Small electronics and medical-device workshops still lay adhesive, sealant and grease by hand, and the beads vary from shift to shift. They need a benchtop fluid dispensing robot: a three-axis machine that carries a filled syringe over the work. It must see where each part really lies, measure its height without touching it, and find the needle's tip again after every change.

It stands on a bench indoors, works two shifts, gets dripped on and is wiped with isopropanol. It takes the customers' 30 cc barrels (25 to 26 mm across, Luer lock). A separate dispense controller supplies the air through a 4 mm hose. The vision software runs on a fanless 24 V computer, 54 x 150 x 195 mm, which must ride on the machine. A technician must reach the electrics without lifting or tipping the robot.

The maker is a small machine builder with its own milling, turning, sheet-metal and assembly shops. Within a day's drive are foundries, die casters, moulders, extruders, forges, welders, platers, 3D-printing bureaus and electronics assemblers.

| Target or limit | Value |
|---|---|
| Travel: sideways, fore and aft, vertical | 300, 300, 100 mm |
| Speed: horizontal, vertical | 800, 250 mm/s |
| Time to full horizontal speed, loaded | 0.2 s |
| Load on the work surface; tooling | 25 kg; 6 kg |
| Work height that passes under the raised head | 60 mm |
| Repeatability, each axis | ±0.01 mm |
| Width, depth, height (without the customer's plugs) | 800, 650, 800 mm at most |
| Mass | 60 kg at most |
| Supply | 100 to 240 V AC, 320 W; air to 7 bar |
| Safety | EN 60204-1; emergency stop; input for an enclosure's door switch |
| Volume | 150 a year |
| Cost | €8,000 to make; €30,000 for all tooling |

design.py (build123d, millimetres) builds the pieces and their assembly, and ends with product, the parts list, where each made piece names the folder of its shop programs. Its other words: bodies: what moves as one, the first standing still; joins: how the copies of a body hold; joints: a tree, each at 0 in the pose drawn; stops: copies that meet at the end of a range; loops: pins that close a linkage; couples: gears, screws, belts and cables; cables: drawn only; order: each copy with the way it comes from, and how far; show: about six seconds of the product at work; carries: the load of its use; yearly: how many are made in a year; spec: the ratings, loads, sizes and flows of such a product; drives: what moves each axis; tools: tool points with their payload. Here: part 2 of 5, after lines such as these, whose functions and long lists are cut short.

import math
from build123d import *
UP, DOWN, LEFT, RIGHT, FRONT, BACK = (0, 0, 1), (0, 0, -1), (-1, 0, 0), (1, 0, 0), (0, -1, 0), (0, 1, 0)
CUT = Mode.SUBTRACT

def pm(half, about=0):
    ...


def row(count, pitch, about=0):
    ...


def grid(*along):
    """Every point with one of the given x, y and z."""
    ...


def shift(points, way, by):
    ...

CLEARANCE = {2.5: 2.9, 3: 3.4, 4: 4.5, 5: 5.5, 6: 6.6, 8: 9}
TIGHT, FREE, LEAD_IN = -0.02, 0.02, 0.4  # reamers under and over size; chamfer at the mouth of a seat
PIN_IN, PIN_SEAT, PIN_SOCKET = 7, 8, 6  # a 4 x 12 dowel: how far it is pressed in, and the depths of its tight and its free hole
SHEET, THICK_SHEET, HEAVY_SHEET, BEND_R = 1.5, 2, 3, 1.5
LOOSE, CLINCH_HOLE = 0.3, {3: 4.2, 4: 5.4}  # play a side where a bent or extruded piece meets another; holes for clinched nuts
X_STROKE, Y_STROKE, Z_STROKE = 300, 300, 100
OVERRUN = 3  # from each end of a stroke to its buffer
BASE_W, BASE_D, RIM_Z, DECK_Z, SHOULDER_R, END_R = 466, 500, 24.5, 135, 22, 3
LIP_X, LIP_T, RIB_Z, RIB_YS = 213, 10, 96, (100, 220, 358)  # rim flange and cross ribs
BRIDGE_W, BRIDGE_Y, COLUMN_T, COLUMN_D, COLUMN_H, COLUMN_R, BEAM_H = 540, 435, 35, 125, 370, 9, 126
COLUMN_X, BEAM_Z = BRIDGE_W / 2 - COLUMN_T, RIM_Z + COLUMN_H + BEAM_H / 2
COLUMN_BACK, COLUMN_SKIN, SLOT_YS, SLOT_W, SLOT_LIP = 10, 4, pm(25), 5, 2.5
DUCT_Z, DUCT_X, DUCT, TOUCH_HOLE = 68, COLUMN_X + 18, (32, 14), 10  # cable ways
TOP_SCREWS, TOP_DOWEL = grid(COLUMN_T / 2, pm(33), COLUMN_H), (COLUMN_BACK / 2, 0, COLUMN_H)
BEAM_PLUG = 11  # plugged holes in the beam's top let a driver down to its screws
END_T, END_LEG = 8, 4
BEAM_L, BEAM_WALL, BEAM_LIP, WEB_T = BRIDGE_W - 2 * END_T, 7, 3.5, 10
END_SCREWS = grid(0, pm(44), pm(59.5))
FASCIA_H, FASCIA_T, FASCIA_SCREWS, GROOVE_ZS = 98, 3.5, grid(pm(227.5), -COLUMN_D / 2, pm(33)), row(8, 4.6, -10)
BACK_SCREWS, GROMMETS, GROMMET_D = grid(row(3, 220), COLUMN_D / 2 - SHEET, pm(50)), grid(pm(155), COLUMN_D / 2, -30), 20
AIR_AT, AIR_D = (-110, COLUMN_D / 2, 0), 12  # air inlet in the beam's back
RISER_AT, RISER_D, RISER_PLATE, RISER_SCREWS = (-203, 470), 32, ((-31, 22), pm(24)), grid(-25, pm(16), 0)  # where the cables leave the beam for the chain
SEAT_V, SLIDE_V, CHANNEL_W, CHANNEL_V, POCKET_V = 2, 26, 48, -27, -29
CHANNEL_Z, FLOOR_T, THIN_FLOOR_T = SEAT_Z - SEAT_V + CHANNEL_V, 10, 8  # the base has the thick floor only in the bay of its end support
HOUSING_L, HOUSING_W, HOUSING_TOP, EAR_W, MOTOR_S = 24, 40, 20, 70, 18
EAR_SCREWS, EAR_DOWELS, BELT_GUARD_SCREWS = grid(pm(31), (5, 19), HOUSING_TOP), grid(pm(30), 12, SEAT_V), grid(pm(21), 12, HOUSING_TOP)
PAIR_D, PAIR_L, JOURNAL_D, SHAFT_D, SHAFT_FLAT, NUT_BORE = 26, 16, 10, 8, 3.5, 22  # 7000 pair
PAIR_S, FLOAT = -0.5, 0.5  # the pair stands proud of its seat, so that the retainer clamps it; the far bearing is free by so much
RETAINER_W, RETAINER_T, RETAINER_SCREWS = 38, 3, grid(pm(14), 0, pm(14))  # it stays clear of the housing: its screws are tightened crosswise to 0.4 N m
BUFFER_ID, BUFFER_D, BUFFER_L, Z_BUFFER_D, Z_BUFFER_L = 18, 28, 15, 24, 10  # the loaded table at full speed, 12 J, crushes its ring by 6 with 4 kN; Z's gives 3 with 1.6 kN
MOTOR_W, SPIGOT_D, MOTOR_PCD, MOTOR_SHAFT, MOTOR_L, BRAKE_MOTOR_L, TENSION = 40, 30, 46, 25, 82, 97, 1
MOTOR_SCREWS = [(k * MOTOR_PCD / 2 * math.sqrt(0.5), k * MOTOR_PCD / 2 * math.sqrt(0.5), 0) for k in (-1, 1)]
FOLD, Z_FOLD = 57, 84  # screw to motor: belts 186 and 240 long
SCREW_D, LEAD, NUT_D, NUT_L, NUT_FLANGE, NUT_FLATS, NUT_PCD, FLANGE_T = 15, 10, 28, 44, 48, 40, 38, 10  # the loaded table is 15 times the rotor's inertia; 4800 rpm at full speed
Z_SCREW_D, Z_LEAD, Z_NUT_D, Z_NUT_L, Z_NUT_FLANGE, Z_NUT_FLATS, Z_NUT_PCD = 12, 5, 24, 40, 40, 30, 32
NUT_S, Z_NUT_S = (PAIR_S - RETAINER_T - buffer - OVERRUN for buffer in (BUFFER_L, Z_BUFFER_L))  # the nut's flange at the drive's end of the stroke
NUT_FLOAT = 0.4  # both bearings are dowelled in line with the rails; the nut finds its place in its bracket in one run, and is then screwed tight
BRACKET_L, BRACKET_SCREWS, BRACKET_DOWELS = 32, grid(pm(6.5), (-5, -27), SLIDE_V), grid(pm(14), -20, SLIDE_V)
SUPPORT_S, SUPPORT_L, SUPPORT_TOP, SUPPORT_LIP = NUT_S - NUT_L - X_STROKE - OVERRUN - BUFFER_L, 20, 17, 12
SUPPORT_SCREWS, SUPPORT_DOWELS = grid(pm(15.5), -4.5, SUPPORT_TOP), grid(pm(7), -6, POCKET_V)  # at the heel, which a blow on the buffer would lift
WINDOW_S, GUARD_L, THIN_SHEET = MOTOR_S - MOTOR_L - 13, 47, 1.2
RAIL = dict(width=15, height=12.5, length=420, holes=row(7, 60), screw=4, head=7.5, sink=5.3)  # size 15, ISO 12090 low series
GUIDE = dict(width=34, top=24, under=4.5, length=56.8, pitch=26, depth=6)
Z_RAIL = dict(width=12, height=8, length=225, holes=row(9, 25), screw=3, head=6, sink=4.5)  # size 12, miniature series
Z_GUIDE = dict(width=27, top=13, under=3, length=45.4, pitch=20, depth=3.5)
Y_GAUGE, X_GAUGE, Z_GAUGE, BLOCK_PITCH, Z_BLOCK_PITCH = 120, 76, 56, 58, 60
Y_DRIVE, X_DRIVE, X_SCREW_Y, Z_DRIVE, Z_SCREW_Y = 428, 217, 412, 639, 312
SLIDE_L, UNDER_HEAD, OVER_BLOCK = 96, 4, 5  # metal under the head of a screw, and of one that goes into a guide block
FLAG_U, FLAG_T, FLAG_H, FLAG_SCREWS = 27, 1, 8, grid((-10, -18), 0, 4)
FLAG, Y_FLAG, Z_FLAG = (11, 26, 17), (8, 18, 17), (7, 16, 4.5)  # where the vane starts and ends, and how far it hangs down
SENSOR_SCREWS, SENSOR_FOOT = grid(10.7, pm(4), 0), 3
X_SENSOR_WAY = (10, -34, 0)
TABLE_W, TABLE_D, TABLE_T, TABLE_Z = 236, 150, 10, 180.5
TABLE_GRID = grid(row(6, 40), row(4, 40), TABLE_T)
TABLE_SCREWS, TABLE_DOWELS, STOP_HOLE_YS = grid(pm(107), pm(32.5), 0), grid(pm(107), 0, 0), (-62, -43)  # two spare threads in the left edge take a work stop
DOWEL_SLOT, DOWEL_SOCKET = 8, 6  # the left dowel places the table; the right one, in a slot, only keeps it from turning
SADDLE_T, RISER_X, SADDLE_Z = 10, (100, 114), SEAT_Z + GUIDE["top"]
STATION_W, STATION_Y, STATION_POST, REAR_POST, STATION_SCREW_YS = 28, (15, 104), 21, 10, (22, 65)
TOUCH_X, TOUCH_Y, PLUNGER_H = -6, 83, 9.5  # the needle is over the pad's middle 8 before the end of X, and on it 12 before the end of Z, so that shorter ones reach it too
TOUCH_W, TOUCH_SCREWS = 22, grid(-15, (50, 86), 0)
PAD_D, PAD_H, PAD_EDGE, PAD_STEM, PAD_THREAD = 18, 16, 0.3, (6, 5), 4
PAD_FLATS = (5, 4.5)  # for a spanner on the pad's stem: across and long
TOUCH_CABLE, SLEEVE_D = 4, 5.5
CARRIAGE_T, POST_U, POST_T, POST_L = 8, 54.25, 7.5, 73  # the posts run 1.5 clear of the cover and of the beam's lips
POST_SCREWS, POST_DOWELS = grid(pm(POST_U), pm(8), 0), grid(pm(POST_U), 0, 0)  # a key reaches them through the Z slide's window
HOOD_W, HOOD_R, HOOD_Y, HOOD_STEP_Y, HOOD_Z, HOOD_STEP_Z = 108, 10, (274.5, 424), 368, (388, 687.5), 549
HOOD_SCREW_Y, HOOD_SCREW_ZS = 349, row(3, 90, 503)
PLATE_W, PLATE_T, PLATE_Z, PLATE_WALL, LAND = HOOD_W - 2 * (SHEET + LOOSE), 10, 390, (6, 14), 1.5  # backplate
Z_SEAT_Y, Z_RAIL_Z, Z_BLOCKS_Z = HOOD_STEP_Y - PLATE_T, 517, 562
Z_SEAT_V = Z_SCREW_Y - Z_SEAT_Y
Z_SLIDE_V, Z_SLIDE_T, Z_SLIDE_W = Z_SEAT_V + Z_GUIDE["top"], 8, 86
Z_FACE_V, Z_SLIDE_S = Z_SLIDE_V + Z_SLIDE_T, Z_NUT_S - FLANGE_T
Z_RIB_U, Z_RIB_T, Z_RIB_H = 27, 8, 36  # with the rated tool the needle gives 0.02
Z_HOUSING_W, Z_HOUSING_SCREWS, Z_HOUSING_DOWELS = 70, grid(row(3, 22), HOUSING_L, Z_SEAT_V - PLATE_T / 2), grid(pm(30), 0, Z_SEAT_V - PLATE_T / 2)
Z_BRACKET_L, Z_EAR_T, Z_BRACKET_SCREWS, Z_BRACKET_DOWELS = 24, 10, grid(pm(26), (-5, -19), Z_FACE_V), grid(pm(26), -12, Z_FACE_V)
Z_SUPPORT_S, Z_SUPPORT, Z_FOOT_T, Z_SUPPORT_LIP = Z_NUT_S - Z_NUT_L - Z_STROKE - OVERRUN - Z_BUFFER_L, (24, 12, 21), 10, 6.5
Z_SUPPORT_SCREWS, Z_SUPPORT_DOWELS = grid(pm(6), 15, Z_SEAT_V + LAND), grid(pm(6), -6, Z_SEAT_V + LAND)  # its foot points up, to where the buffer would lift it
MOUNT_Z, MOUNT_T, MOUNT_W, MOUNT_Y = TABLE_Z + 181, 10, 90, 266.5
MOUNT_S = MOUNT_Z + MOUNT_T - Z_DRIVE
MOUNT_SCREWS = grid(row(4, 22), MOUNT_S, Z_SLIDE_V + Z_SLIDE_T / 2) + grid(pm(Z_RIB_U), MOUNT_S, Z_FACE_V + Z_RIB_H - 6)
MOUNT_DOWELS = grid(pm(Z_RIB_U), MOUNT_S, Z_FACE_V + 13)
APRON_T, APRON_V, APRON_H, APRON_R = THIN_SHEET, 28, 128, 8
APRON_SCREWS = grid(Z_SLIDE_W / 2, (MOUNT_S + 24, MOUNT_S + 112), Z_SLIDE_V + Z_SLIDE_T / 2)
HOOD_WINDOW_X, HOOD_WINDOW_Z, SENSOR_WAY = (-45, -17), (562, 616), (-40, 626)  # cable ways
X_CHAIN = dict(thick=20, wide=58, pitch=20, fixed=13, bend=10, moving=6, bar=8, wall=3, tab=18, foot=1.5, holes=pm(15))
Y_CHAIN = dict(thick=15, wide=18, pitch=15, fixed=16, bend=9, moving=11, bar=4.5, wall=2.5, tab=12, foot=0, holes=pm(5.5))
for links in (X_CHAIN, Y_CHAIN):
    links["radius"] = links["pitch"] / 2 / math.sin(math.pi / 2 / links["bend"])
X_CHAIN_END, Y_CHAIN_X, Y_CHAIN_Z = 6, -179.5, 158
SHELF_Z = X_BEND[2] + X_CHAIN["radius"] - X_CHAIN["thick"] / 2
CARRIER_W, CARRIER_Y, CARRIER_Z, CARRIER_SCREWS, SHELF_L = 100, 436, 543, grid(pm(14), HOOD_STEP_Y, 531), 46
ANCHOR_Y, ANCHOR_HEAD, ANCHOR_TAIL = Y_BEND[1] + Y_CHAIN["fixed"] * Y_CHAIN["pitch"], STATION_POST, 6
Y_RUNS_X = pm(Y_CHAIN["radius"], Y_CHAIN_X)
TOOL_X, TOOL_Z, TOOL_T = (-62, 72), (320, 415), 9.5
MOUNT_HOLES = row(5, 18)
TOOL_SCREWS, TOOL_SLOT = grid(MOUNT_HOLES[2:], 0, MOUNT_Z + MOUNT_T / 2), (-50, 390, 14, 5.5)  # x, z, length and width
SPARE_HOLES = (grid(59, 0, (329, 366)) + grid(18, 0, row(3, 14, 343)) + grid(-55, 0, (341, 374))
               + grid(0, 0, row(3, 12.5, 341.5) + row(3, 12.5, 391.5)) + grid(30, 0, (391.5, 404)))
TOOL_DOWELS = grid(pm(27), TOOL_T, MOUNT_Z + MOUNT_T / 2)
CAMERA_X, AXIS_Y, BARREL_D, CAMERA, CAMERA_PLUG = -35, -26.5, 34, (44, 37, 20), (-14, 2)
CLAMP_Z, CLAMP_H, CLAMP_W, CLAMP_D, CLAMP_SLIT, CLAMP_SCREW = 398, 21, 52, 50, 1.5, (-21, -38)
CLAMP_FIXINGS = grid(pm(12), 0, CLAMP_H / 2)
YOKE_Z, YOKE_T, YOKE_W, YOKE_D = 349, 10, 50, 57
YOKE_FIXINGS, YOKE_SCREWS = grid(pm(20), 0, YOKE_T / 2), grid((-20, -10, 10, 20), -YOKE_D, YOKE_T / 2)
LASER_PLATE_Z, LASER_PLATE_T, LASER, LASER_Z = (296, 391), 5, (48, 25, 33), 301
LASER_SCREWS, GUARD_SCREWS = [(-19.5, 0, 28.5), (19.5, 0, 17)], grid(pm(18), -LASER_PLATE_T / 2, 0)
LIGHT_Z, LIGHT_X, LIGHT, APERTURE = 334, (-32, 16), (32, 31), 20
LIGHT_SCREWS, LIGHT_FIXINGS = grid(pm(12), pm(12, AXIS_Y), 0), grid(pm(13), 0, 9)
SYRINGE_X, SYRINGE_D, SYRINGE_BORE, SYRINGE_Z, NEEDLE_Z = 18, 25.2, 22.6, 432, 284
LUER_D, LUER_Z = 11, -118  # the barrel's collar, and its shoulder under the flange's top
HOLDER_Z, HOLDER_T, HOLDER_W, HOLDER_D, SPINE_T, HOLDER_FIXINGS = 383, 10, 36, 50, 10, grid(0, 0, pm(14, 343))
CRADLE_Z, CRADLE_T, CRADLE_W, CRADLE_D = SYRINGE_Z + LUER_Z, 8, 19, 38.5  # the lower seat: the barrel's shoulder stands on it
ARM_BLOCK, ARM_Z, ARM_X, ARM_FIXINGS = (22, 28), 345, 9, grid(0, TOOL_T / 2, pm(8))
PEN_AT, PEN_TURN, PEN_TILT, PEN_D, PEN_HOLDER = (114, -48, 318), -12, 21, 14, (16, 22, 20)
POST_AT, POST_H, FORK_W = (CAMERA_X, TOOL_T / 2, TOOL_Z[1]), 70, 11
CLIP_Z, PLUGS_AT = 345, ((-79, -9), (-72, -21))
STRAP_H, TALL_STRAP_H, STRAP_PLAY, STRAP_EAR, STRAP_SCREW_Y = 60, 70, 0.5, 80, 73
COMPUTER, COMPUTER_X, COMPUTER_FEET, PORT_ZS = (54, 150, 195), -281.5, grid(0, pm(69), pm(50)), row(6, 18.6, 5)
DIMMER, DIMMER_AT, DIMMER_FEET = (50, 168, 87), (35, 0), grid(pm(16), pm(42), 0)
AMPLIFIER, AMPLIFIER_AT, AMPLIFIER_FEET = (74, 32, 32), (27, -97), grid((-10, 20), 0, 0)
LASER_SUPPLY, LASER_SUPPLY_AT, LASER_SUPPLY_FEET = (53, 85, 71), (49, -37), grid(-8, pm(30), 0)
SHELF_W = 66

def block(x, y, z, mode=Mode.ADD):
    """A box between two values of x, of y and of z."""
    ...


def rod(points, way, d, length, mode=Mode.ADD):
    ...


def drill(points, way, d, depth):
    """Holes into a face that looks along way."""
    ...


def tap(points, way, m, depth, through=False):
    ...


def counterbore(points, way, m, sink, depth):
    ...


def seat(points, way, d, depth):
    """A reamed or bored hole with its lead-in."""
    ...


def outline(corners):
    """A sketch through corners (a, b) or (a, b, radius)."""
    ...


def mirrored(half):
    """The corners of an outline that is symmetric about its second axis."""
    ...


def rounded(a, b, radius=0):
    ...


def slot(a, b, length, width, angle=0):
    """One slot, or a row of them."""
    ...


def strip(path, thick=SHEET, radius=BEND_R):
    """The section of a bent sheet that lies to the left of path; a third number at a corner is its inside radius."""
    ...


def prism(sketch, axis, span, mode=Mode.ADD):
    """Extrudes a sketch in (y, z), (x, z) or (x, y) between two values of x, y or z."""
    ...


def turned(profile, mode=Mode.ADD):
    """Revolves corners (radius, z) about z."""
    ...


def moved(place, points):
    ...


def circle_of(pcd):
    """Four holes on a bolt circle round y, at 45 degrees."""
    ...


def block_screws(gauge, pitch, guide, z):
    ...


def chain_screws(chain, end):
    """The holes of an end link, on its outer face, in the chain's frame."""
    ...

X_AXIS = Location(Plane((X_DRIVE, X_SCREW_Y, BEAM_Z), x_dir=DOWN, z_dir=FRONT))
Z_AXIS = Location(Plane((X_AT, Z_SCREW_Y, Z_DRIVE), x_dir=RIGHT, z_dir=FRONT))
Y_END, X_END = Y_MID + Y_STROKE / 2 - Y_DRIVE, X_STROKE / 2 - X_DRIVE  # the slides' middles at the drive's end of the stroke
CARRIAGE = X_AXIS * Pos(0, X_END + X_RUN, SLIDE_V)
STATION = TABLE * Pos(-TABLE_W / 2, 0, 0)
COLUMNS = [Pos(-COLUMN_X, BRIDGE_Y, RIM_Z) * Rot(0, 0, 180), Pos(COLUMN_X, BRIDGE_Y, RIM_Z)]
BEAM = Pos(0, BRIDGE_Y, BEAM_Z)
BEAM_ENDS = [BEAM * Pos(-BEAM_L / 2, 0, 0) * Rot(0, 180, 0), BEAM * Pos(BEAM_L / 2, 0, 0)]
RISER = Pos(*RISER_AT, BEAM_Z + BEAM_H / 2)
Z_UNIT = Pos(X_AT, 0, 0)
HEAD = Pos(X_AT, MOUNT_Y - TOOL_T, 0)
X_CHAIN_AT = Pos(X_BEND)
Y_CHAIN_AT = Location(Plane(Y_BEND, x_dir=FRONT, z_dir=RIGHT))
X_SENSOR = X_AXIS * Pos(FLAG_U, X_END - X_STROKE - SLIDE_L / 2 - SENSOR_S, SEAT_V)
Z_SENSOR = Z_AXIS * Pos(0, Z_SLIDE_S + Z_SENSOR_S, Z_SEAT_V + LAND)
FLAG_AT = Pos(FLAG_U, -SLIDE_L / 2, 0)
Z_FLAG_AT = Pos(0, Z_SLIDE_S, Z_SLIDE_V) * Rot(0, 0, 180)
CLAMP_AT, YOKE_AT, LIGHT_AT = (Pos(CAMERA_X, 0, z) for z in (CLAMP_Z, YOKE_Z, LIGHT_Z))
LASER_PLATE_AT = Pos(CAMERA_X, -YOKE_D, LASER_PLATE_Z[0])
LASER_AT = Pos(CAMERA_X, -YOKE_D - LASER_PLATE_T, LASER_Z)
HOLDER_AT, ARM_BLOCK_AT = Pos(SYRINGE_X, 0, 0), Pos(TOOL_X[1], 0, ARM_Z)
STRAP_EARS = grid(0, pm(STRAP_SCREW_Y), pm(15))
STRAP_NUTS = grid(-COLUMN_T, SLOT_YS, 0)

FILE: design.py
def beam_section():
    """As extruded, with stock on the rail seats."""
    front, back, half = -COLUMN_D / 2, COLUMN_D / 2 - SHEET, BEAM_H / 2
    axis, inner = X_SCREW_Y - BRIDGE_Y, half - BEAM_WALL
    face, web, floor, step = axis - SEAT_V - LAND, axis - SEAT_V + WEB_T, axis - CHANNEL_V, axis - SLIDE_V + 1.5
    top = [(floor, CHANNEL_W / 2, 1), (face, CHANNEL_W / 2, 0.5), (face, inner, 0.5), (step, inner, 0.5), (step, half - BEAM_LIP, 0.5), (front, half - BEAM_LIP, 0.5),
           (front, half, 0.5), (back, half, 0.5), (back, inner - 12, 0.5), (back - 5, inner - 12, 0.5), (back - 5, inner, 1), (web, inner, 1),
           (web, CHANNEL_W / 2 + 5, 1), (floor + FLOOR_T, CHANNEL_W / 2 + 5, 2)]
    return outline([*top, *[(y, -z, r) for y, z, r in top[::-1]]])


def make_beam():
    half, x_rail, axis = BEAM_H / 2, X_GAUGE / 2 + RAIL["width"] / 2, BEAM.inverse() * X_AXIS
    seat_y, floor_y, support = axis.position.Y - SEAT_V, axis.position.Y - CHANNEL_V, axis * Pos(0, SUPPORT_S, 0)
    with BuildPart() as beam:
        prism(beam_section(), "x", pm(BEAM_L / 2))
        block(pm(BEAM_L), (seat_y - 3, seat_y), (-x_rail, x_rail + 1), CUT)  # the lower rail lies on its shoulder
        prism(rounded(pm(SUPPORT_L / 2 + 6, support.position.X - SUPPORT_L / 2), pm(HOUSING_W / 2 + 2), 6.5), "y", (floor_y, axis.position.Y - POCKET_V), CUT)
        prism(rounded((X_DRIVE + WINDOW_S, BEAM_L), pm(MOTOR_W / 2 + 2), 6.5), "y", (floor_y, floor_y + FLOOR_T), CUT)
        tap(grid(RAIL["holes"], seat_y, pm(X_GAUGE / 2)), FRONT, 4, WEB_T, through=True)
        tap(moved(axis, shift(EAR_SCREWS, DOWN, HOUSING_TOP - SEAT_V)), FRONT, 4, WEB_T + 2, through=True)
        seat(moved(axis, EAR_DOWELS), FRONT, 4 + TIGHT, PIN_SEAT)
        tap(moved(support, shift(SUPPORT_SCREWS, DOWN, SUPPORT_TOP - POCKET_V)), FRONT, 5, FLOOR_T, through=True)
        seat(moved(support, SUPPORT_DOWELS), FRONT, 4 + TIGHT, FLOOR_T)
        tap(moved(BEAM.inverse() * X_SENSOR, SENSOR_SCREWS), FRONT, 2.5, 6.5)
        drill(moved(BEAM.inverse() * X_SENSOR, [X_SENSOR_WAY]), FRONT, 6.6, WEB_T)
        tap(BACK_SCREWS, BACK, 3, 5, through=True)
        drill([(BEAM.inverse() * RISER).position], UP, RISER_D + 3, BEAM_WALL)
        tap(moved(BEAM.inverse() * RISER, RISER_SCREWS), UP, 4, BEAM_WALL, through=True)
        tap(moved(BEAM.inverse() * X_CHAIN_AT, chain_screws(X_CHAIN, "fixed")), UP, 3, BEAM_WALL, through=True)
        for column, end, side in zip(COLUMNS, BEAM_ENDS, (-1, 1)):
            for face in (-1, 1):  # room for the legs of the caps
                block((side * (COLUMN_X - 0.2), side * BEAM_L), (face * (COLUMN_D / 2 - END_LEG - 0.5), face * COLUMN_D), pm(BEAM_H), CUT)
            screws = moved(BEAM.inverse() * column, TOP_SCREWS)
            drill(screws, DOWN, CLEARANCE[6], BEAM_WALL)
            drill(shift(screws, UP, BEAM_H), UP, BEAM_PLUG, BEAM_WALL)
            # the beam turns on its left dowel, and is set square to the Y rails within the right one's play before it is screwed tight
            hole, d = (seat, 4 + FREE) if side < 0 else (drill, CLEARANCE[4])
            hole(moved(BEAM.inverse() * column, [TOP_DOWEL]), DOWN, d, BEAM_WALL)
            prism(slot(side * DUCT_X, 0, 27, 12, 90), "z", (-half, BEAM_WALL - half), CUT)
            tap(moved(BEAM.inverse() * end, END_SCREWS), (side, 0, 0), 3, 9)
    return beam.part


def beam_cap_section():
    """Wraps the beam's end in the outline of the column; the tongue at its front carries the cover."""
    half, leg, under = COLUMN_D / 2, END_T - COLUMN_T, FASCIA_T - COLUMN_D / 2
    return outline([(leg, half, 1.5), (END_T, half, COLUMN_R), (END_T, -half, COLUMN_R), (leg, -half, 1.5), (leg, under), (leg - 14, under, 0.5), (leg - 14, under + 4, 0.5),
                    (leg + 4, under + 4, 0.5), (leg + 4, END_LEG - half), (0, END_LEG - half, 0.5), (0, half - END_LEG, 0.5), (leg, half - END_LEG, 0.5)])


def make_beam_cap():
    tongue = FASCIA_T - COLUMN_D / 2
    with BuildPart() as cap:
        prism(beam_cap_section(), "z", pm(BEAM_H / 2))
        for side in (-1, 1):
            block((-2 * COLUMN_T, END_T - COLUMN_T + 5), (END_LEG - COLUMN_D / 2, 0), (side * FASCIA_H / 2, side * BEAM_H), CUT)
            block((-2 * COLUMN_T, END_T - COLUMN_T), (-COLUMN_D, 0), (side * FASCIA_H / 2, side * BEAM_H), CUT)
        drill(shift(END_SCREWS, RIGHT, END_T), RIGHT, CLEARANCE[3], END_T)
        tap([(x - BEAM_L / 2, tongue, z) for x, _, z in FASCIA_SCREWS if x > 0], FRONT, 3, 4, through=True)
    return cap.part


def beam_cover_section():
    front = -COLUMN_D / 2
    with BuildSketch() as section:
        add(rounded((front, front + FASCIA_T), pm(FASCIA_H / 2), 0.5))
        with Locations(*[(front - 0.4, z) for z in GROOVE_ZS]):
            Circle(1.2, mode=CUT)
    return section.sketch


def make_beam_cover():
    with BuildPart() as cover:
        prism(beam_cover_section(), "x", pm(COLUMN_X - 0.4))
        drill(FASCIA_SCREWS, FRONT, CLEARANCE[3], FASCIA_T)
    return cover.part


def make_beam_back():
    """Closes the beam's rear room."""
    with BuildPart() as back:
        prism(rounded(pm(COLUMN_X - 0.5), pm(BEAM_H / 2), 1), "y", (COLUMN_D / 2 - SHEET, COLUMN_D / 2))
        drill(BACK_SCREWS, FRONT, CLEARANCE[3], SHEET)
        drill(GROMMETS, BACK, GROMMET_D, SHEET)
        drill([AIR_AT], BACK, AIR_D + LOOSE, SHEET)
        prism(slot(row(9, 9, 95), 8, 50, 4, 90), "y", pm(COLUMN_D), CUT)  # the motor's vents
    return back.part


def make_riser_plate():
    """Carries the grommet over the beam's cable way."""
    with BuildPart() as plate:
        prism(rounded(*RISER_PLATE, 3), "z", (0, SHEET))
        drill([(0, 0, 0)], DOWN, RISER_D, SHEET)
        drill(RISER_SCREWS, DOWN, CLEARANCE[4], SHEET)
    return plate.part


# ---------------------------------------------------------------- screw axes

def drive_seats(fold, half):
    """What both drive housings have: the seat of the bearing pair, and a slotted motor plate that tensions the belt."""
    block(pm(half + 1), (0, MOTOR_S), (MOTOR_W / 2 + 3 - fold, -2 * fold), CUT)
    seat([(0, 0, 0)], FRONT, PAIR_D, PAIR_S + PAIR_L)
    drill([(0, 0, 0)], FRONT, NUT_BORE, HOUSING_L)
    tap(RETAINER_SCREWS, FRONT, 3, 7)
    prism(slot(0, -fold, SPIGOT_D + 0.1 + 2 * TENSION, SPIGOT_D + 0.1, 90), "y", (MOTOR_S, HOUSING_L), CUT)
    for u, v, _ in MOTOR_SCREWS:
        prism(slot(u, -fold - v, CLEARANCE[4] + 2 * TENSION, CLEARANCE[4], 90), "y", (MOTOR_S, HOUSING_L), CUT)


def make_drive_housing():
    half = HOUSING_W / 2
    with BuildPart() as housing:
        prism(outline(mirrored([(half, -FOLD - half - 2, 2), (half, SEAT_V, 3.5), (EAR_W / 2, SEAT_V, 1), (EAR_W / 2, HOUSING_TOP, 1)])), "y", (0, HOUSING_L))
        drive_seats(FOLD, half)
        drill(EAR_SCREWS, UP, CLEARANCE[4], HOUSING_TOP - SEAT_V)
        drill(EAR_DOWELS, DOWN, 4 + FREE, HOUSING_TOP - SEAT_V)
        tap(BELT_GUARD_SCREWS, UP, 3, 6.5)
    return housing.part


def make_z_drive_housing():
    with BuildPart() as housing:
        prism(rounded(pm(Z_HOUSING_W / 2), (-Z_FOLD - MOTOR_W / 2 - 2, HOUSING_TOP), 3), "y", (0, HOUSING_L))
        drive_seats(Z_FOLD, Z_HOUSING_W / 2)
        drill(Z_HOUSING_SCREWS, BACK, CLEARANCE[5], HOUSING_L)
        seat(Z_HOUSING_DOWELS, FRONT, 4 + FREE, PIN_SOCKET)
    return housing.part


def make_bearing_retainer():
    with BuildPart() as retainer:
        prism(rounded(pm(RETAINER_W / 2), pm(RETAINER_W / 2), 3), "y", (-RETAINER_T, 0))
        drill([(0, 0, 0)], BACK, BUFFER_ID, RETAINER_T)
        drill(RETAINER_SCREWS, BACK, CLEARANCE[3], RETAINER_T)
    return retainer.part


def make_belt_guard():
    """Keeps fingers that reach under the Y cover off the pulleys; it comes off without loosening the housing."""
    half, top = EAR_W / 2 + 0.5 + THIN_SHEET, HOUSING_TOP + THIN_SHEET
    with BuildPart() as guard:
        prism(strip(mirrored([(half, SEAT_V + 1), (half, top)]), THIN_SHEET, THIN_SHEET), "y", (HOUSING_L - 1, GUARD_L))
        prism(rounded(pm(26), (6, GUARD_L - 5), 2), "z", (HOUSING_TOP, top))
        drill(BELT_GUARD_SCREWS, DOWN, CLEARANCE[3], THIN_SHEET)
    return guard.part


def make_end_support():
    with BuildPart() as support:
        prism(rounded(pm(HOUSING_W / 2), (POCKET_V, SUPPORT_TOP), 1), "y", (-SUPPORT_L, 0))
        seat([(0, -SUPPORT_L, 0)], FRONT, 22 + FREE, SUPPORT_L - SUPPORT_LIP)  # bearing 608, free to slide as the screw warms
        drill([(0, 0, 0)], BACK, BUFFER_ID, SUPPORT_L)
        drill(SUPPORT_SCREWS, UP, CLEARANCE[5], SUPPORT_TOP - POCKET_V)
        seat(SUPPORT_DOWELS, DOWN, 4 + FREE, PIN_SOCKET)
    return support.part


def make_z_end_support():
    (wide, thick, long), foot = Z_SUPPORT, Z_SEAT_V + LAND
    with BuildPart() as support:
        prism(outline([(long, foot), (long, foot + Z_FOOT_T), (0, foot + Z_FOOT_T), (0, wide / 2), (-thick, wide / 2), (-thick, foot)]), "x", pm(wide / 2))
        seat([(0, -thick, 0)], FRONT, 16 + FREE, thick - Z_SUPPORT_LIP)  # bearing 688, free to slide
        drill([(0, 0, 0)], BACK, Z_SCREW_D + 1.5, thick)
        counterbore(shift(Z_SUPPORT_SCREWS, UP, Z_FOOT_T), UP, 4, 4, Z_FOOT_T)
        seat(Z_SUPPORT_DOWELS, DOWN, 4 + FREE, PIN_SOCKET)
    return support.part


def make_nut_bracket():
    with BuildPart() as bracket:
        prism(rounded(pm(NUT_FLATS / 2), (-NUT_FLANGE / 2, SLIDE_V), 1), "y", (-BRACKET_L, 0))
        seat([(0, 0, 0)], BACK, NUT_D + NUT_FLOAT, BRACKET_L)
        tap(circle_of(NUT_PCD), BACK, 5, 11.5)
        tap(BRACKET_SCREWS, UP, 4, 9.5)
        seat(BRACKET_DOWELS, UP, 4 + TIGHT, PIN_SEAT)
    return bracket.part


def make_z_nut_bracket():
    half, ear = Z_NUT_D / 2 + 5, Z_FACE_V + Z_EAR_T
    with BuildPart() as bracket:
        prism(outline(mirrored([(half + 14, Z_FACE_V, 1), (half + 14, ear, 1), (half, ear, 3.5), (half, half, 2)])), "y", (-Z_BRACKET_L, 0))
        seat([(0, 0, 0)], BACK, Z_NUT_D + NUT_FLOAT, Z_BRACKET_L)
        tap(circle_of(Z_NUT_PCD), BACK, 4, 11.5)
        drill(Z_BRACKET_SCREWS, DOWN, CLEARANCE[4], Z_EAR_T)
        drill(Z_BRACKET_DOWELS, DOWN, 4 + FREE, Z_EAR_T)
    return bracket.part


def on_bracket(points, end, z):
    """Where holes of the nut bracket meet a slide, from the slide's middle."""
    return [(u, s + NUT_S - FLANGE_T - end, z) for u, s, _ in points]


def slide_holes(gauge, end, thick, over_block):
    counterbore(block_screws(gauge, BLOCK_PITCH, GUIDE, thick), UP, 4, thick - over_block, thick)
    counterbore(on_bracket(BRACKET_SCREWS, end, thick), UP, 4, thick - UNDER_HEAD, thick)
    seat(on_bracket(BRACKET_DOWELS, end, 0), DOWN, 4 + FREE, PIN_SOCKET)
    tap(moved(FLAG_AT, FLAG_SCREWS), FRONT, 3, 6.5)


def make_saddle():
    """Reaches out under the Y cover, and up to the table."""
    high = TABLE_Z - TABLE_T - SADDLE_Z
    with BuildPart() as saddle:
        prism(rounded(pm(RISER_X[1]), pm(SLIDE_L / 2), 3), "z", (0, high))
        block(pm(RISER_X[0]), pm(SLIDE_L), (SADDLE_T, high), CUT)
        slide_holes(Y_GAUGE, Y_END, SADDLE_T, OVER_BLOCK)
        tap(shift(TABLE_SCREWS, UP, high), UP, 5, 10)
        seat(shift(TABLE_DOWELS, UP, high), UP, 6 + TIGHT, 12)
    return saddle.part


def make_table():
    with BuildPart() as table:
        with BuildSketch():
            RectangleRounded(TABLE_W, TABLE_D, 5)
        extrude(amount=TABLE_T)
        tap(TABLE_GRID, UP, 4, TABLE_T, through=True)
        counterbore(shift(TABLE_SCREWS, UP, TABLE_T), UP, 5, TABLE_T - UNDER_HEAD, TABLE_T)
        seat(TABLE_DOWELS[:1], DOWN, 6 + FREE, DOWEL_SOCKET)
        prism(slot(*TABLE_DOWELS[1][:2], DOWEL_SLOT, 6 + FREE), "z", (0, DOWEL_SOCKET), CUT)
        chamfer(table.edges(Select.LAST).group_by(Axis.Z)[0], LEAD_IN)
        tap(grid(-TABLE_W / 2, STATION_SCREW_YS + STOP_HOLE_YS, TABLE_T / 2), LEFT, 4, 9)
    return table.part


def make_carriage():
    """Runs behind the beam's cover; its posts reach out through the slots above and below it."""
    high = X_SCREW_Y - SLIDE_V - HOOD_STEP_Y
    with BuildPart() as carriage:
        prism(rounded(pm(POST_U + POST_T / 2), pm(SLIDE_L / 2), 2), "z", (0, CARRIAGE_T))
        for u in pm(POST_U):
            block(pm(POST_T / 2, u), pm(POST_L / 2), (CARRIAGE_T, high))
        for u, s, _ in block_screws(X_GAUGE, BLOCK_PITCH, GUIDE, 0):  # the screws' way past the posts
            prism(rounded(pm(4.25, u), pm(4.25, s), 3.1), "z", (CARRIAGE_T, high), CUT)
        slide_holes(X_GAUGE, X_END, CARRIAGE_T, UNDER_HEAD)  # all heads lie flush
        tap(shift(POST_SCREWS, UP, high), UP, 4, 12)
        seat(shift(POST_DOWELS, UP, high), UP, 4 + TIGHT, PIN_SEAT)
    return carriage.part


def home_flag(vane):
    start, end, drop = vane
    with BuildPart() as flag:
        prism(strip([(FLAG_T / 2, -end), (FLAG_T / 2, 0), (-23, 0)], FLAG_T, FLAG_T), "z", (0, FLAG_H))
        prism(rounded((-end, -start), (-drop, 0)), "x", pm(FLAG_T / 2))
        prism(outline([(-end, FLAG_H), (-end, FLAG_H / 2), (-10, FLAG_H / 2), (-6, FLAG_H)]), "x", pm(FLAG_T), CUT)  # passes behind the beam cap's tongue
        drill(FLAG_SCREWS, BACK, CLEARANCE[3], FLAG_T)
    return flag.part


def make_home_flag():
    return home_flag(FLAG)


def make_y_home_flag():
    return home_flag(Y_FLAG)


def make_z_home_flag():
    return home_flag(Z_FLAG)


# ---------------------------------------------------------------- Z unit

def make_backplate():
    """Carries the Z rails; the land between them is their shoulder."""
    axis, carriage = Z_UNIT.inverse() * Z_AXIS, Z_UNIT.inverse() * CARRIAGE
    half, land, (wall, high) = PLATE_W / 2, (Z_GAUGE - Z_RAIL["width"]) / 2, PLATE_WALL
    on_posts = [[(x, HOOD_STEP_Y, z) for x, _, z in moved(carriage, points)] for points in (POST_SCREWS, POST_DOWELS)]
    with BuildPart() as plate:
        prism(outline(mirrored([(half, HOOD_STEP_Y), (half, Z_SEAT_Y - high), (half - wall, Z_SEAT_Y - high), (half - wall, Z_SEAT_Y), (land, Z_SEAT_Y), (land, Z_SEAT_Y - LAND)])), "z", (PLATE_Z, Z_DRIVE))
        counterbore(shift(on_posts[0], FRONT, PLATE_T + LAND), FRONT, 4, 4.5, PLATE_T + LAND)
        seat(on_posts[1], BACK, 4 + FREE, PIN_SOCKET)
        tap(grid(pm(Z_GAUGE / 2), Z_SEAT_Y, [Z_RAIL_Z + s for s in Z_RAIL["holes"]]), FRONT, 3, PLATE_T, through=True)
        tap(moved(axis * Pos(0, Z_SUPPORT_S, 0), Z_SUPPORT_SCREWS), FRONT, 4, PLATE_T + LAND, through=True)
        seat(moved(axis * Pos(0, Z_SUPPORT_S, 0), Z_SUPPORT_DOWELS), FRONT, 4 + TIGHT, PIN_SEAT)
        tap(moved(Z_UNIT.inverse() * Z_SENSOR, SENSOR_SCREWS), FRONT, 2.5, 6.5)
        tap(moved(axis, shift(Z_HOUSING_SCREWS, FRONT, HOUSING_L)), UP, 5, 12.5)
        seat(moved(axis, Z_HOUSING_DOWELS), UP, 4 + TIGHT, PIN_SEAT)
        tap(CARRIER_SCREWS, BACK, 4, PLATE_T + LAND, through=True)
        drill([(SENSOR_WAY[0], Z_SEAT_Y, SENSOR_WAY[1])], FRONT, 6.6, PLATE_T)
        for way in (LEFT, RIGHT):
            tap(grid(way[0] * half, HOOD_SCREW_Y, HOOD_SCREW_ZS), way, 3, wall, through=True)
    return plate.part


def make_z_slide():
    """A channel, whose ribs run beside the screw; the end support stands through its window."""
    half, room = Z_SLIDE_W / 2, OVERRUN + 8
    with BuildPart() as slide:
        block(pm(half), (MOUNT_S, Z_SLIDE_S), (Z_SLIDE_V, Z_FACE_V))
        for u in pm(Z_RIB_U):
            block(pm(Z_RIB_T / 2, u), (MOUNT_S, Z_SLIDE_S - Z_BRACKET_L - 1), (Z_FACE_V, Z_FACE_V + Z_RIB_H))
        prism(rounded(pm(Z_SUPPORT[0] / 2 + 1), (Z_SUPPORT_S - Z_SUPPORT[1] - room, Z_SUPPORT_S + Z_STROKE + room), 6.5), "z", (Z_SLIDE_V, Z_FACE_V), CUT)
        counterbore(shift(block_screws(Z_GAUGE, Z_BLOCK_PITCH, Z_GUIDE, Z_FACE_V), BACK, Z_BLOCKS_Z - Z_DRIVE), UP, 3, Z_SLIDE_T - OVER_BLOCK, Z_SLIDE_T)
        tap(shift(Z_BRACKET_SCREWS, BACK, Z_SLIDE_S), UP, 4, Z_SLIDE_T, through=True)
        drill(shift(Z_BRACKET_DOWELS, BACK, Z_SLIDE_S), UP, 4 + TIGHT, Z_SLIDE_T)
        tap(moved(Z_FLAG_AT, FLAG_SCREWS), BACK, 3, 6.5)
        tap(MOUNT_SCREWS, FRONT, 4, 12)
        seat(MOUNT_DOWELS, FRONT, 4 + TIGHT, PIN_SEAT)
        for side in (-1, 1):
            tap([(side * u, s, v) for u, s, v in APRON_SCREWS], (side, 0, 0), 3, 7)
    return slide.part


def make_tool_mount():
    front, half = Z_SCREW_Y - MOUNT_Y, MOUNT_W / 2
    with BuildPart() as mount:
        prism(outline(mirrored([(half, Z_SLIDE_V - 2, 2), (half, front - 4), (half - 4, front)])), "y", (MOUNT_S - MOUNT_T, MOUNT_S))
        counterbore(shift(MOUNT_SCREWS, FRONT, MOUNT_T), FRONT, 4, 4, MOUNT_T)
        tap([(x, MOUNT_S - MOUNT_T / 2, front) for x in MOUNT_HOLES], UP, 5, 13.5)
        seat(MOUNT_DOWELS, BACK, 4 + FREE, PIN_SOCKET)
        seat(moved(Z_AXIS.inverse() * HEAD, TOOL_DOWELS), UP, 4 + TIGHT, PIN_SEAT)
    return mount.part


def make_apron():
    """Hides the screw when the slide is down."""
    half = Z_SLIDE_W / 2 + APRON_T
    with BuildPart() as apron:
        prism(strip([(half, Z_SLIDE_V), (half, APRON_V), (-half, APRON_V), (-half, Z_SLIDE_V)], APRON_T, APRON_R - APRON_T), "y", (MOUNT_S + 0.5, MOUNT_S + APRON_H))
        drill([(half, s, v) for _, s, v in APRON_SCREWS], RIGHT, CLEARANCE[3], 2 * half)
    return apron.part


def make_z_cover():
    half = HOOD_W / 2
    with BuildPart() as cover:
        prism(strip(mirrored([(-half, HOOD_STEP_Y), (-half, HOOD_Y[0])]), SHEET, HOOD_R - SHEET), "z", (HOOD_Z[0], HOOD_Z[1] - SHEET))
        drill(grid(half, HOOD_SCREW_Y, HOOD_SCREW_ZS), RIGHT, CLEARANCE[3], HOOD_W)
    return cover.part

def make_z_lid():
    """Top of the Z cover and the box round the motor, welded on and dressed flush."""
    half, (front, back), top, bend = HOOD_W / 2, HOOD_Y, HOOD_Z[1], SHEET + BEND_R
    with BuildPart() as lid:
        prism(strip(mirrored([(half, HOOD_STEP_Y), (half, back)])), "z", (HOOD_STEP_Z, top - bend - SHEET))
        for side in (-1, 1):
            block((side * half, side * (half - SHEET)), (HOOD_STEP_Y, back - bend - 0.5), (HOOD_STEP_Z, top - SHEET - 0.2))
        prism(strip([(back, HOOD_STEP_Z), (back, top), (HOOD_STEP_Y, top)]), "x", pm(half - bend - 0.5))
        prism(outline(mirrored([(half, front, HOOD_R), (half, back - bend - 0.5)])), "z", (top - SHEET, top))
        prism(rounded(HOOD_WINDOW_X, (0, HOOD_WINDOW_Z[1]), 5), "y", (HOOD_Y[1] - SHEET, HOOD_Y[1]), CUT)
    return lid.part


def make_chain_bracket():
    """Steps back under the Z cover and up to the chain's moving end."""
    half, far = CARRIER_W / 2, RISER_AT[1] + X_CHAIN["wide"] / 2
    with BuildPart() as bracket:
        prism(strip([(HOOD_STEP_Y + THICK_SHEET, CARRIER_Z - 19), (HOOD_STEP_Y + THICK_SHEET, CARRIER_Z), (CARRIER_Y, CARRIER_Z),
                     (CARRIER_Y, SHELF_Z - THICK_SHEET), (far, SHELF_Z - THICK_SHEET)], THICK_SHEET), "x", pm(half))
        for beside_shelf in ((X_CHAIN_END, CARRIER_W), (-CARRIER_W, X_CHAIN_END - SHELF_L)):
            block(beside_shelf, (CARRIER_Y - 10, far + 1), (SHELF_Z - 12, SHELF_Z), CUT)
        prism(rounded(HOOD_WINDOW_X, HOOD_WINDOW_Z, 5), "y", (CARRIER_Y - THICK_SHEET, CARRIER_Y), CUT)
        drill(CARRIER_SCREWS, FRONT, CLEARANCE[4], THICK_SHEET)
        drill(moved(Z_UNIT.inverse() * X_CHAIN_AT, chain_screws(X_CHAIN, "moving")), UP, CLINCH_HOLE[3], THICK_SHEET)
    return bracket.part


# ---------------------------------------------------------------- head

def make_tool_plate():
    with BuildPart() as plate:
        prism(rounded(TOOL_X, TOOL_Z, 2), "y", (0, TOOL_T))
        counterbore(TOOL_SCREWS, FRONT, 5, 5.5, TOOL_T)
        tap(SPARE_HOLES, FRONT, 4, TOOL_T, through=True)
        prism(slot(*TOOL_SLOT, 90), "y", (0, TOOL_T), CUT)
        seat(TOOL_DOWELS, BACK, 4 + FREE, PIN_SOCKET)
        drill(moved(CLAMP_AT, CLAMP_FIXINGS) + moved(YOKE_AT, YOKE_FIXINGS), FRONT, CLEARANCE[4], TOOL_T)
        tap(moved(LIGHT_AT, LIGHT_FIXINGS), FRONT, 3, TOOL_T, through=True)
        tap([POST_AT], UP, 4, 9.5)
        tap(moved(ARM_BLOCK_AT, ARM_FIXINGS), RIGHT, 4, 8.5)
        tap([(TOOL_X[0], TOOL_T / 2, CLIP_Z - 10)], LEFT, 3, 6.5)
    return plate.part


def make_camera_clamp():
    """A slit collar: the cross screw draws it shut on the camera's barrel."""
    half, bevel = CLAMP_W / 2, 9
    screw = [(CLAMP_SCREW[0], -CLAMP_D, CLAMP_H / 2)]
    with BuildPart() as clamp:
        prism(outline(mirrored([(half, 0), (half, bevel - CLAMP_D), (half - bevel, -CLAMP_D)])), "z", (0, CLAMP_H))
        seat([(0, AXIS_Y, CLAMP_H)], UP, BARREL_D, CLAMP_H)
        counterbore(screw, FRONT, 3, CLAMP_D + CLAMP_SCREW[1], CLAMP_D + AXIS_Y)
        tap(shift(screw, BACK, CLAMP_D + AXIS_Y), FRONT, 3, 10)
        block((-half, 0), pm(CLAMP_SLIT / 2, AXIS_Y), (0, CLAMP_H), CUT)
        tap(CLAMP_FIXINGS, BACK, 4, 8)
    return clamp.part


def make_laser_yoke():
    """Reaches round the camera's view to the laser's plate."""
    half, inside = YOKE_W / 2, YOKE_W / 2 - YOKE_T
    with BuildPart() as yoke:
        prism(outline(mirrored([(half, -YOKE_D), (half, 0), (inside, 0), (inside, 11 - YOKE_D, 6.5)])), "z", (0, YOKE_T))
        tap(YOKE_FIXINGS, BACK, 4, 8)
        tap(YOKE_SCREWS, FRONT, 3, 6.5)
    return yoke.part


def make_laser_plate():
    half, high, plate = YOKE_W / 2, LASER_PLATE_Z[1] - LASER_PLATE_Z[0], LASER_PLATE_AT.inverse()
    with BuildPart() as holder:
        prism(outline([(-half, 0), (half, 0), (half, high - 8, 1), (-4, high - 8, 3.5), (-4, high, 1), (-half, high, 1)]), "y", (-LASER_PLATE_T, 0))
        prism(rounded(pm(13), (39, 51), 3.5), "y", (-LASER_PLATE_T, 0), CUT)
        drill(moved(plate * YOKE_AT, YOKE_SCREWS), BACK, CLEARANCE[3], LASER_PLATE_T)
        tap(moved(plate * LASER_AT, LASER_SCREWS) + [(-1, -LASER_PLATE_T, high - 16)], FRONT, 3, LASER_PLATE_T, through=True)
        tap(GUARD_SCREWS, DOWN, 2.5, 6.5)
    return holder.part


def make_laser_guard():
    with BuildPart() as guard:
        prism(rounded(pm(YOKE_W / 2), (-LASER_PLATE_T - LASER[1] - 2, 3), 2), "z", (-HEAVY_SHEET, 0))
        prism(rounded(pm(YOKE_W / 2 - 7), (-LASER_PLATE_T - LASER[1] + 3, -LASER_PLATE_T - 3), 2), "z", (-HEAVY_SHEET, 0), CUT)
        drill(GUARD_SCREWS, UP, CLEARANCE[2.5], HEAVY_SHEET)
    return guard.part


def make_light_bracket():
    with BuildPart() as bracket:
        prism(strip([(AXIS_Y - LIGHT[0] / 2 - 1, 0), (0, 0), (0, 14)], THICK_SHEET), "x", pm(18))
        drill([(0, AXIS_Y, 0)], DOWN, APERTURE, THICK_SHEET)
        drill(LIGHT_SCREWS, DOWN, CLEARANCE[3], THICK_SHEET)
        drill(LIGHT_FIXINGS, BACK, CLEARANCE[3], THICK_SHEET)
    return bracket.part


def vee_seat(d, room, tip):
    """A round opening of diameter room, drawn out at its back to a right-angled V in which d lies on the syringe's axis."""
    flank = room / 2 * math.sqrt(0.5)
    apex = AXIS_Y + d * math.sqrt(0.5)
    with BuildSketch() as opening:
        with Locations((0, apex - 2 * flank)):
            Circle(room / 2)
        add(outline([(0, apex - 2 * flank), (flank, apex - flank), (0, apex, tip), (-flank, apex - flank)]))
    return opening.sketch


def make_syringe_holder():
    """The barrel, 25 to 26 across, lies in a V in the ring, and its collar in another just over the needle."""
    half, narrow, ring_z, cradle_z = HOLDER_W / 2, CRADLE_W / 2, (HOLDER_Z, HOLDER_Z + HOLDER_T), (CRADLE_Z - CRADLE_T, CRADLE_Z)
    with BuildPart() as holder:
        prism(outline(mirrored([(half, ring_z[1]), (half, HOLDER_Z), (narrow, CRADLE_Z + 2, 20), (narrow, cradle_z[0])])), "y", (-SPINE_T, 0))
        prism(outline(mirrored([(half, 0), (half, -HOLDER_D, 12)])), "z", ring_z)
        prism(outline(mirrored([(narrow, 0), (narrow, -CRADLE_D, 5)])), "z", cradle_z)
        prism(vee_seat(SYRINGE_D, 29, 6.5), "z", ring_z, CUT)
        prism(vee_seat(LUER_D, 12, 3.2), "z", cradle_z, CUT)
        tap([(0, -HOLDER_D, sum(ring_z) / 2), (0, -CRADLE_D, sum(cradle_z) / 2)], FRONT, 4, 8, through=True)
        counterbore(shift(HOLDER_FIXINGS, FRONT, SPINE_T), FRONT, 4, SPINE_T - UNDER_HEAD, SPINE_T)
    return holder.part


def make_arm_block():
    long, high = ARM_BLOCK
    with BuildPart() as bar:
        prism(outline([(0, -high / 2), (long, -high / 2, 1), (long, high / 2, 1), (0, high / 2)]), "y", (0, TOOL_T))
        drill(shift(ARM_FIXINGS, RIGHT, long), RIGHT, CLEARANCE[4], long)
        drill(shift(ARM_FIXINGS, RIGHT, long), RIGHT, 7.5, 4)
        tap([(ARM_X, 0, 0)], FRONT, 6, TOOL_T, through=True)
    return bar.part


def make_pen_holder():
    long, wide, high = PEN_HOLDER
    with BuildPart() as holder:
        prism(outline(mirrored([(wide / 2, -wide / 2 - 1, 2), (wide / 2, high - 6), (wide / 2 - 4, high)])), "x", pm(long / 2))
        seat([(long / 2, 0, 0)], RIGHT, PEN_D, long)
        tap([(0, 0, high)], UP, 6, 9)
        tap([(0, 0, -wide / 2 - 1)], DOWN, 4, 6, through=True)
    return holder.part


def make_cable_fork():
    """Stands on its post, and holds the camera's cable over the plug."""
    half, x, y = FORK_W / 2, CAMERA_PLUG[0], AXIS_Y + CAMERA_PLUG[1] - POST_AT[1]
    with BuildPart() as fork:
        prism(outline([(half, half, 4), (-half, half, 4), (-half, y + 7, 2), (x - 5, y + 7, 2), (x - 5, y - 7, 2), (half, y - 7, 4)]), "z", (0, HEAVY_SHEET))
        prism(slot(x - 5, y, 16, 6), "z", (0, HEAVY_SHEET), CUT)
        drill([(0, 0, 0)], DOWN, CLEARANCE[4], HEAVY_SHEET)
    return fork.part


# ---------------------------------------------------------------- calibration station

def make_station_block():
    """Hangs on the table's edge; the chain ends on its front post, and the touch switch sits under its bar, guarded by the rear post."""
    (front, back), chain = STATION_Y, STATION.inverse() * Y_CHAIN_AT
    post, rear = front + STATION_POST, back - REAR_POST
    screws = moved(chain, shift(chain_screws(Y_CHAIN, "moving"), UP, Y_CHAIN["wall"]))
    under, middle = Y_CHAIN_Z - Y_CHAIN["wide"] / 2 - TABLE_Z + TABLE_T, Y_CHAIN_Z - TABLE_Z + TABLE_T
    with BuildPart() as station:
        prism(outline([(front, under), (post, under, 1), (post, 0, 3.2), (rear, 0, 3.2), (rear, under, 1), (back, under, 1), (back, TABLE_T), (front, TABLE_T)]), "x", (-STATION_W, 0))
        prism(rounded((0, STATION_Y[0] + Y_CHAIN["tab"] + 4), (-TABLE_Z, -1.5), 3.5), "x", (-STATION_W, screws[0][0]), CUT)
        tap(screws, LEFT, 3, 7)
        counterbore(grid(-STATION_W, STATION_SCREW_YS, TABLE_T / 2), LEFT, 4, 5, STATION_W)
        drill([(Y_RUNS_X[1] + TABLE_W / 2, STATION_Y[0], middle)], FRONT, SLEEVE_D, STATION_POST)
        drill([(TOUCH_X, TOUCH_Y, TABLE_T)], UP, 6.6, TABLE_T)
        drill(TOUCH_SCREWS, DOWN, CLEARANCE[2.5], TABLE_T)
        drill(shift(TOUCH_SCREWS, UP, TABLE_T), UP, 5, 2.5)
    return station.part


def make_touch_pad():
    (stem, shoulder), (across, long) = PAD_STEM, PAD_FLATS
    with BuildPart() as pad:
        turned([(0, 0), (stem / 2, 0), (stem / 2, shoulder), (PAD_D / 2, shoulder), (PAD_D / 2, PAD_H), (0, PAD_H)])
        chamfer(pad.edges().filter_by(GeomType.CIRCLE).sort_by(Axis.Z)[-1], PAD_EDGE)
        for side in (-1, 1):
            block(pm(stem), (side * across / 2, side * stem), (0, long), CUT)
        tap([(0, 0, 0)], DOWN, 3, PAD_THREAD)
    return pad.part


def make_chain_anchor():
    """Holds the table chain's fixed end to the slots of the left column."""
    chain = Pos(-COLUMN_X, 0, Y_CHAIN_Z).inverse() * Y_CHAIN_AT
    screws = moved(chain, shift(chain_screws(Y_CHAIN, "fixed"), DOWN, Y_CHAIN["wall"]))
    face, head, end = screws[0][0], ANCHOR_Y + ANCHOR_HEAD, BRIDGE_Y + SLOT_YS[1] + 8
    with BuildPart() as anchor:
        prism(outline([(0, ANCHOR_Y), (face, ANCHOR_Y), (face, head), (ANCHOR_TAIL, head, 3.1), (ANCHOR_TAIL, end), (0, end)]), "z", pm(Y_CHAIN["wide"] / 2))
        tap(screws, RIGHT, 3, 7)
        drill([(Y_RUNS_X[0] + COLUMN_X, ANCHOR_Y, 0)], FRONT, SLEEVE_D, ANCHOR_HEAD)
        drill(grid(0, [BRIDGE_Y + y for y in SLOT_YS], 0), LEFT, CLEARANCE[4], ANCHOR_TAIL)
        drill([(0, BRIDGE_Y, 0)], LEFT, TOUCH_HOLE, ANCHOR_TAIL)
    return anchor.part


# ---------------------------------------------------------------- side units

def column_strap(high):
    """Goes round the column from its inner face; its ears carry a plate on the outer one."""
    inner, side = -COLUMN_T - THICK_SHEET, COLUMN_D / 2 + STRAP_PLAY + THICK_SHEET
    half = [(-THICK_SHEET, STRAP_EAR), (-THICK_SHEET, side), (inner, side)]
    with BuildPart() as strap:
        prism(strip([*half, *[(x, -y) for x, y in half[::-1]]], THICK_SHEET), "z", pm(high / 2))
        drill(STRAP_EARS + STRAP_NUTS, RIGHT, CLEARANCE[4], THICK_SHEET)
    return strap.part


def make_strap():
    return column_strap(STRAP_H)


def make_tall_strap():
    return column_strap(TALL_STRAP_H)


def make_computer_plate():
    with BuildPart() as plate:
        prism(rounded(pm(STRAP_EAR), pm(60), 3), "x", (0, THICK_SHEET))
        drill(STRAP_EARS, LEFT, CLINCH_HOLE[4], THICK_SHEET)
        drill(COMPUTER_FEET, LEFT, CLEARANCE[4], THICK_SHEET)
    return plate.part


def shelf(high):
    prism(strip([(0, high / 2), (0, -high / 2), (SHELF_W, -high / 2)], THICK_SHEET), "y", pm(STRAP_EAR))
    drill(STRAP_EARS, LEFT, CLINCH_HOLE[4], THICK_SHEET)


def make_dimmer_shelf():
    with BuildPart() as bracket:
        shelf(STRAP_H)
        drill(moved(Pos(*DIMMER_AT, -STRAP_H / 2), DIMMER_FEET), DOWN, CLEARANCE[3], THICK_SHEET)
    return bracket.part


def make_amplifier_shelf():
    under = -TALL_STRAP_H / 2
    with BuildPart() as bracket:
        shelf(TALL_STRAP_H)
        prism(outline([(6, -STRAP_EAR), (6, AMPLIFIER_AT[1] - 12, 3), (SHELF_W, AMPLIFIER_AT[1] - 12, 3), (SHELF_W, -STRAP_EAR)]), "z", (under, under + THICK_SHEET))
        drill(moved(Pos(*AMPLIFIER_AT, under), AMPLIFIER_FEET) + moved(Pos(*LASER_SUPPLY_AT, under), LASER_SUPPLY_FEET), DOWN, CLEARANCE[3], THICK_SHEET)
    return bracket.part


# ---------------------------------------------------------------- bought: screws and pins

def hex_socket(top, across, depth):
    with BuildSketch() as socket:
        RegularPolygon(across / 2, 6, major_radius=False)
    prism(socket.sketch, "z", (top - depth, top), CUT)


def shank(m, length):
    tip = min(0.12 * m, 0.6)
    return [(0, -length), (m / 2 - tip, -length), (m / 2, tip - length), (m / 2, 0)]


def make_cap_screw(m, length):
    head, key = {2.5: (4.5, 2), 3: (5.5, 2.5), 4: (7, 3), 5: (8.5, 4), 6: (10, 5), 8: (13, 6)}[m]
    with BuildPart() as screw:
        turned([*shank(m, length), (head / 2, 0), (head / 2, 0.9 * m), (head / 2 - 0.1 * m, m), (0, m)])
        hex_socket(m, key, 0.55 * m)
    return screw.part


def make_button_screw(m, length):
    head, high, key = {3: (5.7, 1.65, 2), 4: (7.6, 2.2, 2.5)}[m]
    with BuildPart() as screw:
        turned([*shank(m, length), (head / 2, 0), (head / 2, 0.15 * high), (0.455 * head, 0.4 * high), (0.21 * head, high), (0, high)])
        hex_socket(high, key, 0.6 * high)
    return screw.part


def make_set_screw(m, length):
    with BuildPart() as screw:
        turned([*shank(m, length), (0, 0)])
        hex_socket(0, m / 2, 2)
    return screw.part


def make_tapping_screw():
    with BuildPart() as screw:
        turned([(0, -9.5), (0.3, -9.5), (1.45, -7.2), (1.45, 0), (2.75, 0), (2.75, 1.4), (1.8, 2.4), (0, 2.4)])
        block(pm(1.4), pm(0.35), (1.1, 2.4), CUT)
        block(pm(0.35), pm(1.4), (1.1, 2.4), CUT)
    return screw.part


def make_dowel(d, length):
    with BuildPart() as dowel:
        rod([(0, 0, 0)], UP, d, length)
        chamfer(dowel.edges().filter_by(GeomType.CIRCLE), d / 10)
    return dowel.part


def ring(bore, d, length):
    with BuildPart() as part:
        rod([(0, 0, 0)], UP, d, length)
        if bore:
            rod([(0, 0, 0)], UP, bore, length, CUT)
    return part.part


def hex_nut(bore, across, high):
    with BuildPart() as nut:
        with BuildSketch():
            RegularPolygon(across / 2, 6, major_radius=False)
            Circle(bore / 2, mode=CUT)
        extrude(amount=high)
    return nut.part


def make_clinch_nut(m):
    body, high = {3: (6.3, 1.5), 4: (7.9, 2)}[m]
    with BuildPart() as nut:
        turned([(m / 2, -0.9), (CLINCH_HOLE[m] / 2, -0.9), (CLINCH_HOLE[m] / 2, 0), (body / 2, 0), (body / 2, high), (m / 2, high)])
    return nut.part


def make_hex_spacer(m, across, high, stud, socket):
    """A stud below, and a tapped socket above."""
    with BuildPart() as spacer:
        add(hex_nut(m, across, high))
        rod([(0, 0, -stud)], UP, m, stud + high - socket)
    return spacer.part


def make_slot_nut():
    """Its sprung ball presses on the slot's floor, so that it stays where it is put."""
    with BuildPart() as nut:
        block((-6, 9), pm(4.2), (-3.5, 0))
        with Locations((5.5, 0, -2.5)):
            Sphere(2)
        tap([(0, 0, 0)], UP, 4, 3.5, through=True)
    return nut.part


def make_earth_lug():
    with BuildPart() as lug:
        rod([(0, 0, 0)], UP, 9, 0.8)
        block((0, 9), pm(1.8), (0, 0.8))
        rod([(8, 0, 1.8)], RIGHT, 3.6, 8)
        block((8, 16), pm(1), (0, 0.8))
        drill([(0, 0, 0)], DOWN, 4.3, 1)
    return lug.part


def make_toothed_washer():
    with BuildPart() as washer:
        with BuildSketch():
            Circle(4)
            Circle(2.15, mode=CUT)
            with PolarLocations(4, 8):
                Rectangle(2, 1, mode=CUT)
        extrude(amount=0.5)
    return washer.part


def make_hole_plug(d, wall):
    """Four legs, whose barbs catch behind the wall."""
    leg, end = d / 2 - 0.05, -wall - 2
    with BuildPart() as plug:
        turned([(leg - 0.8, end), (leg - 0.3, end), (leg + 0.45, -wall), (leg, -wall), (leg, 0), (leg + 1, 0), (leg + 0.6, 0.5), (0, 0.8), (0, 0), (leg - 0.8, 0)])
        for x, y in ((d, 0.2 * d), (0.2 * d, d)):
            block(pm(x), pm(y), (end, 0), CUT)
    return plug.part


def make_window_grommet():
    (x0, x1), (z0, z1), front = HOOD_WINDOW_X, HOOD_WINDOW_Z, CARRIER_Y - THICK_SHEET
    with BuildPart() as grommet:
        for by, y, mode in ((2, (CARRIER_Y, CARRIER_Y + 1.5), Mode.ADD), (0, (front, CARRIER_Y), Mode.ADD), (0.7, (front - 1.5, front), Mode.ADD), (-1.5, pm(5, CARRIER_Y), CUT)):
            prism(rounded((x0 - by, x1 + by), (z0 - by, z1 + by), 5 + by), "y", y, mode)
    return grommet.part


def make_cable_bush():
    """Goes through the chain's anchor and the column's wall; its waist grips the cable."""
    hole, waist, wall = TOUCH_HOLE / 2, TOUCH_CABLE / 2, ANCHOR_TAIL + COLUMN_BACK
    with BuildPart() as bush:
        turned([(hole - 1, 1.5), (hole + 1.5, 1.5), (hole + 1.5, 0), (hole, 0), (hole, -wall), (hole + 0.7, -wall), (hole - 0.5, -wall - 2), (hole - 2, -wall - 2), (waist, -11), (waist, -7)])
    return bush.part


def make_cable_sleeve():
    """Squeezed by its hole onto the cable; the collar takes the chain's pull."""
    body, bore = SLEEVE_D / 2 + 0.2, TOUCH_CABLE / 2
    with BuildPart() as sleeve:
        turned([(bore, 1.5), (body + 0.5, 1.5), (body + 0.5, 0), (body, 0), (body, 1 - STATION_POST), (body - 0.5, -STATION_POST), (bore, -STATION_POST)])
    return sleeve.part


def make_grommet(d):
    hole = d / 2
    with BuildPart() as grommet:
        turned([(hole - 2, 1.5), (hole + 2, 1.5), (hole + 2, 0), (hole, 0), (hole, -SHEET), (hole + 0.7, -SHEET), (hole - 0.5, -SHEET - 2), (hole - 2, -SHEET - 2)])
    return grommet.part


def make_foot():
    with BuildPart() as foot:
        turned([(0, -RIM_Z), (11.5, -RIM_Z, 2), (14, 0), (3, 0), (3, LIP_T), (0, LIP_T)])
    return foot.part


# ---------------------------------------------------------------- bought: guides and drives

def rail_section(rail, play=0):
    half, high = rail["width"] / 2 + play, rail["height"]
    return outline(mirrored([(half, 0), (half, 0.55 * high + play), (half - 1, 0.6 * high + play), (half - 1, 0.75 * high - play), (half, 0.8 * high - play), (half, high + play)]))


def make_rail(rail):
    holes = grid(0, rail["holes"], rail["height"])
    with BuildPart() as part:
        prism(rail_section(rail), "y", pm(rail["length"] / 2))
        drill(holes, UP, rail["screw"] + 0.5, rail["height"])
        drill(holes, UP, rail["head"], rail["sink"])
    return part.part


def guide_holes(guide):
    return grid(pm(guide["pitch"] / 2), pm(guide["pitch"] / 2), guide["top"])
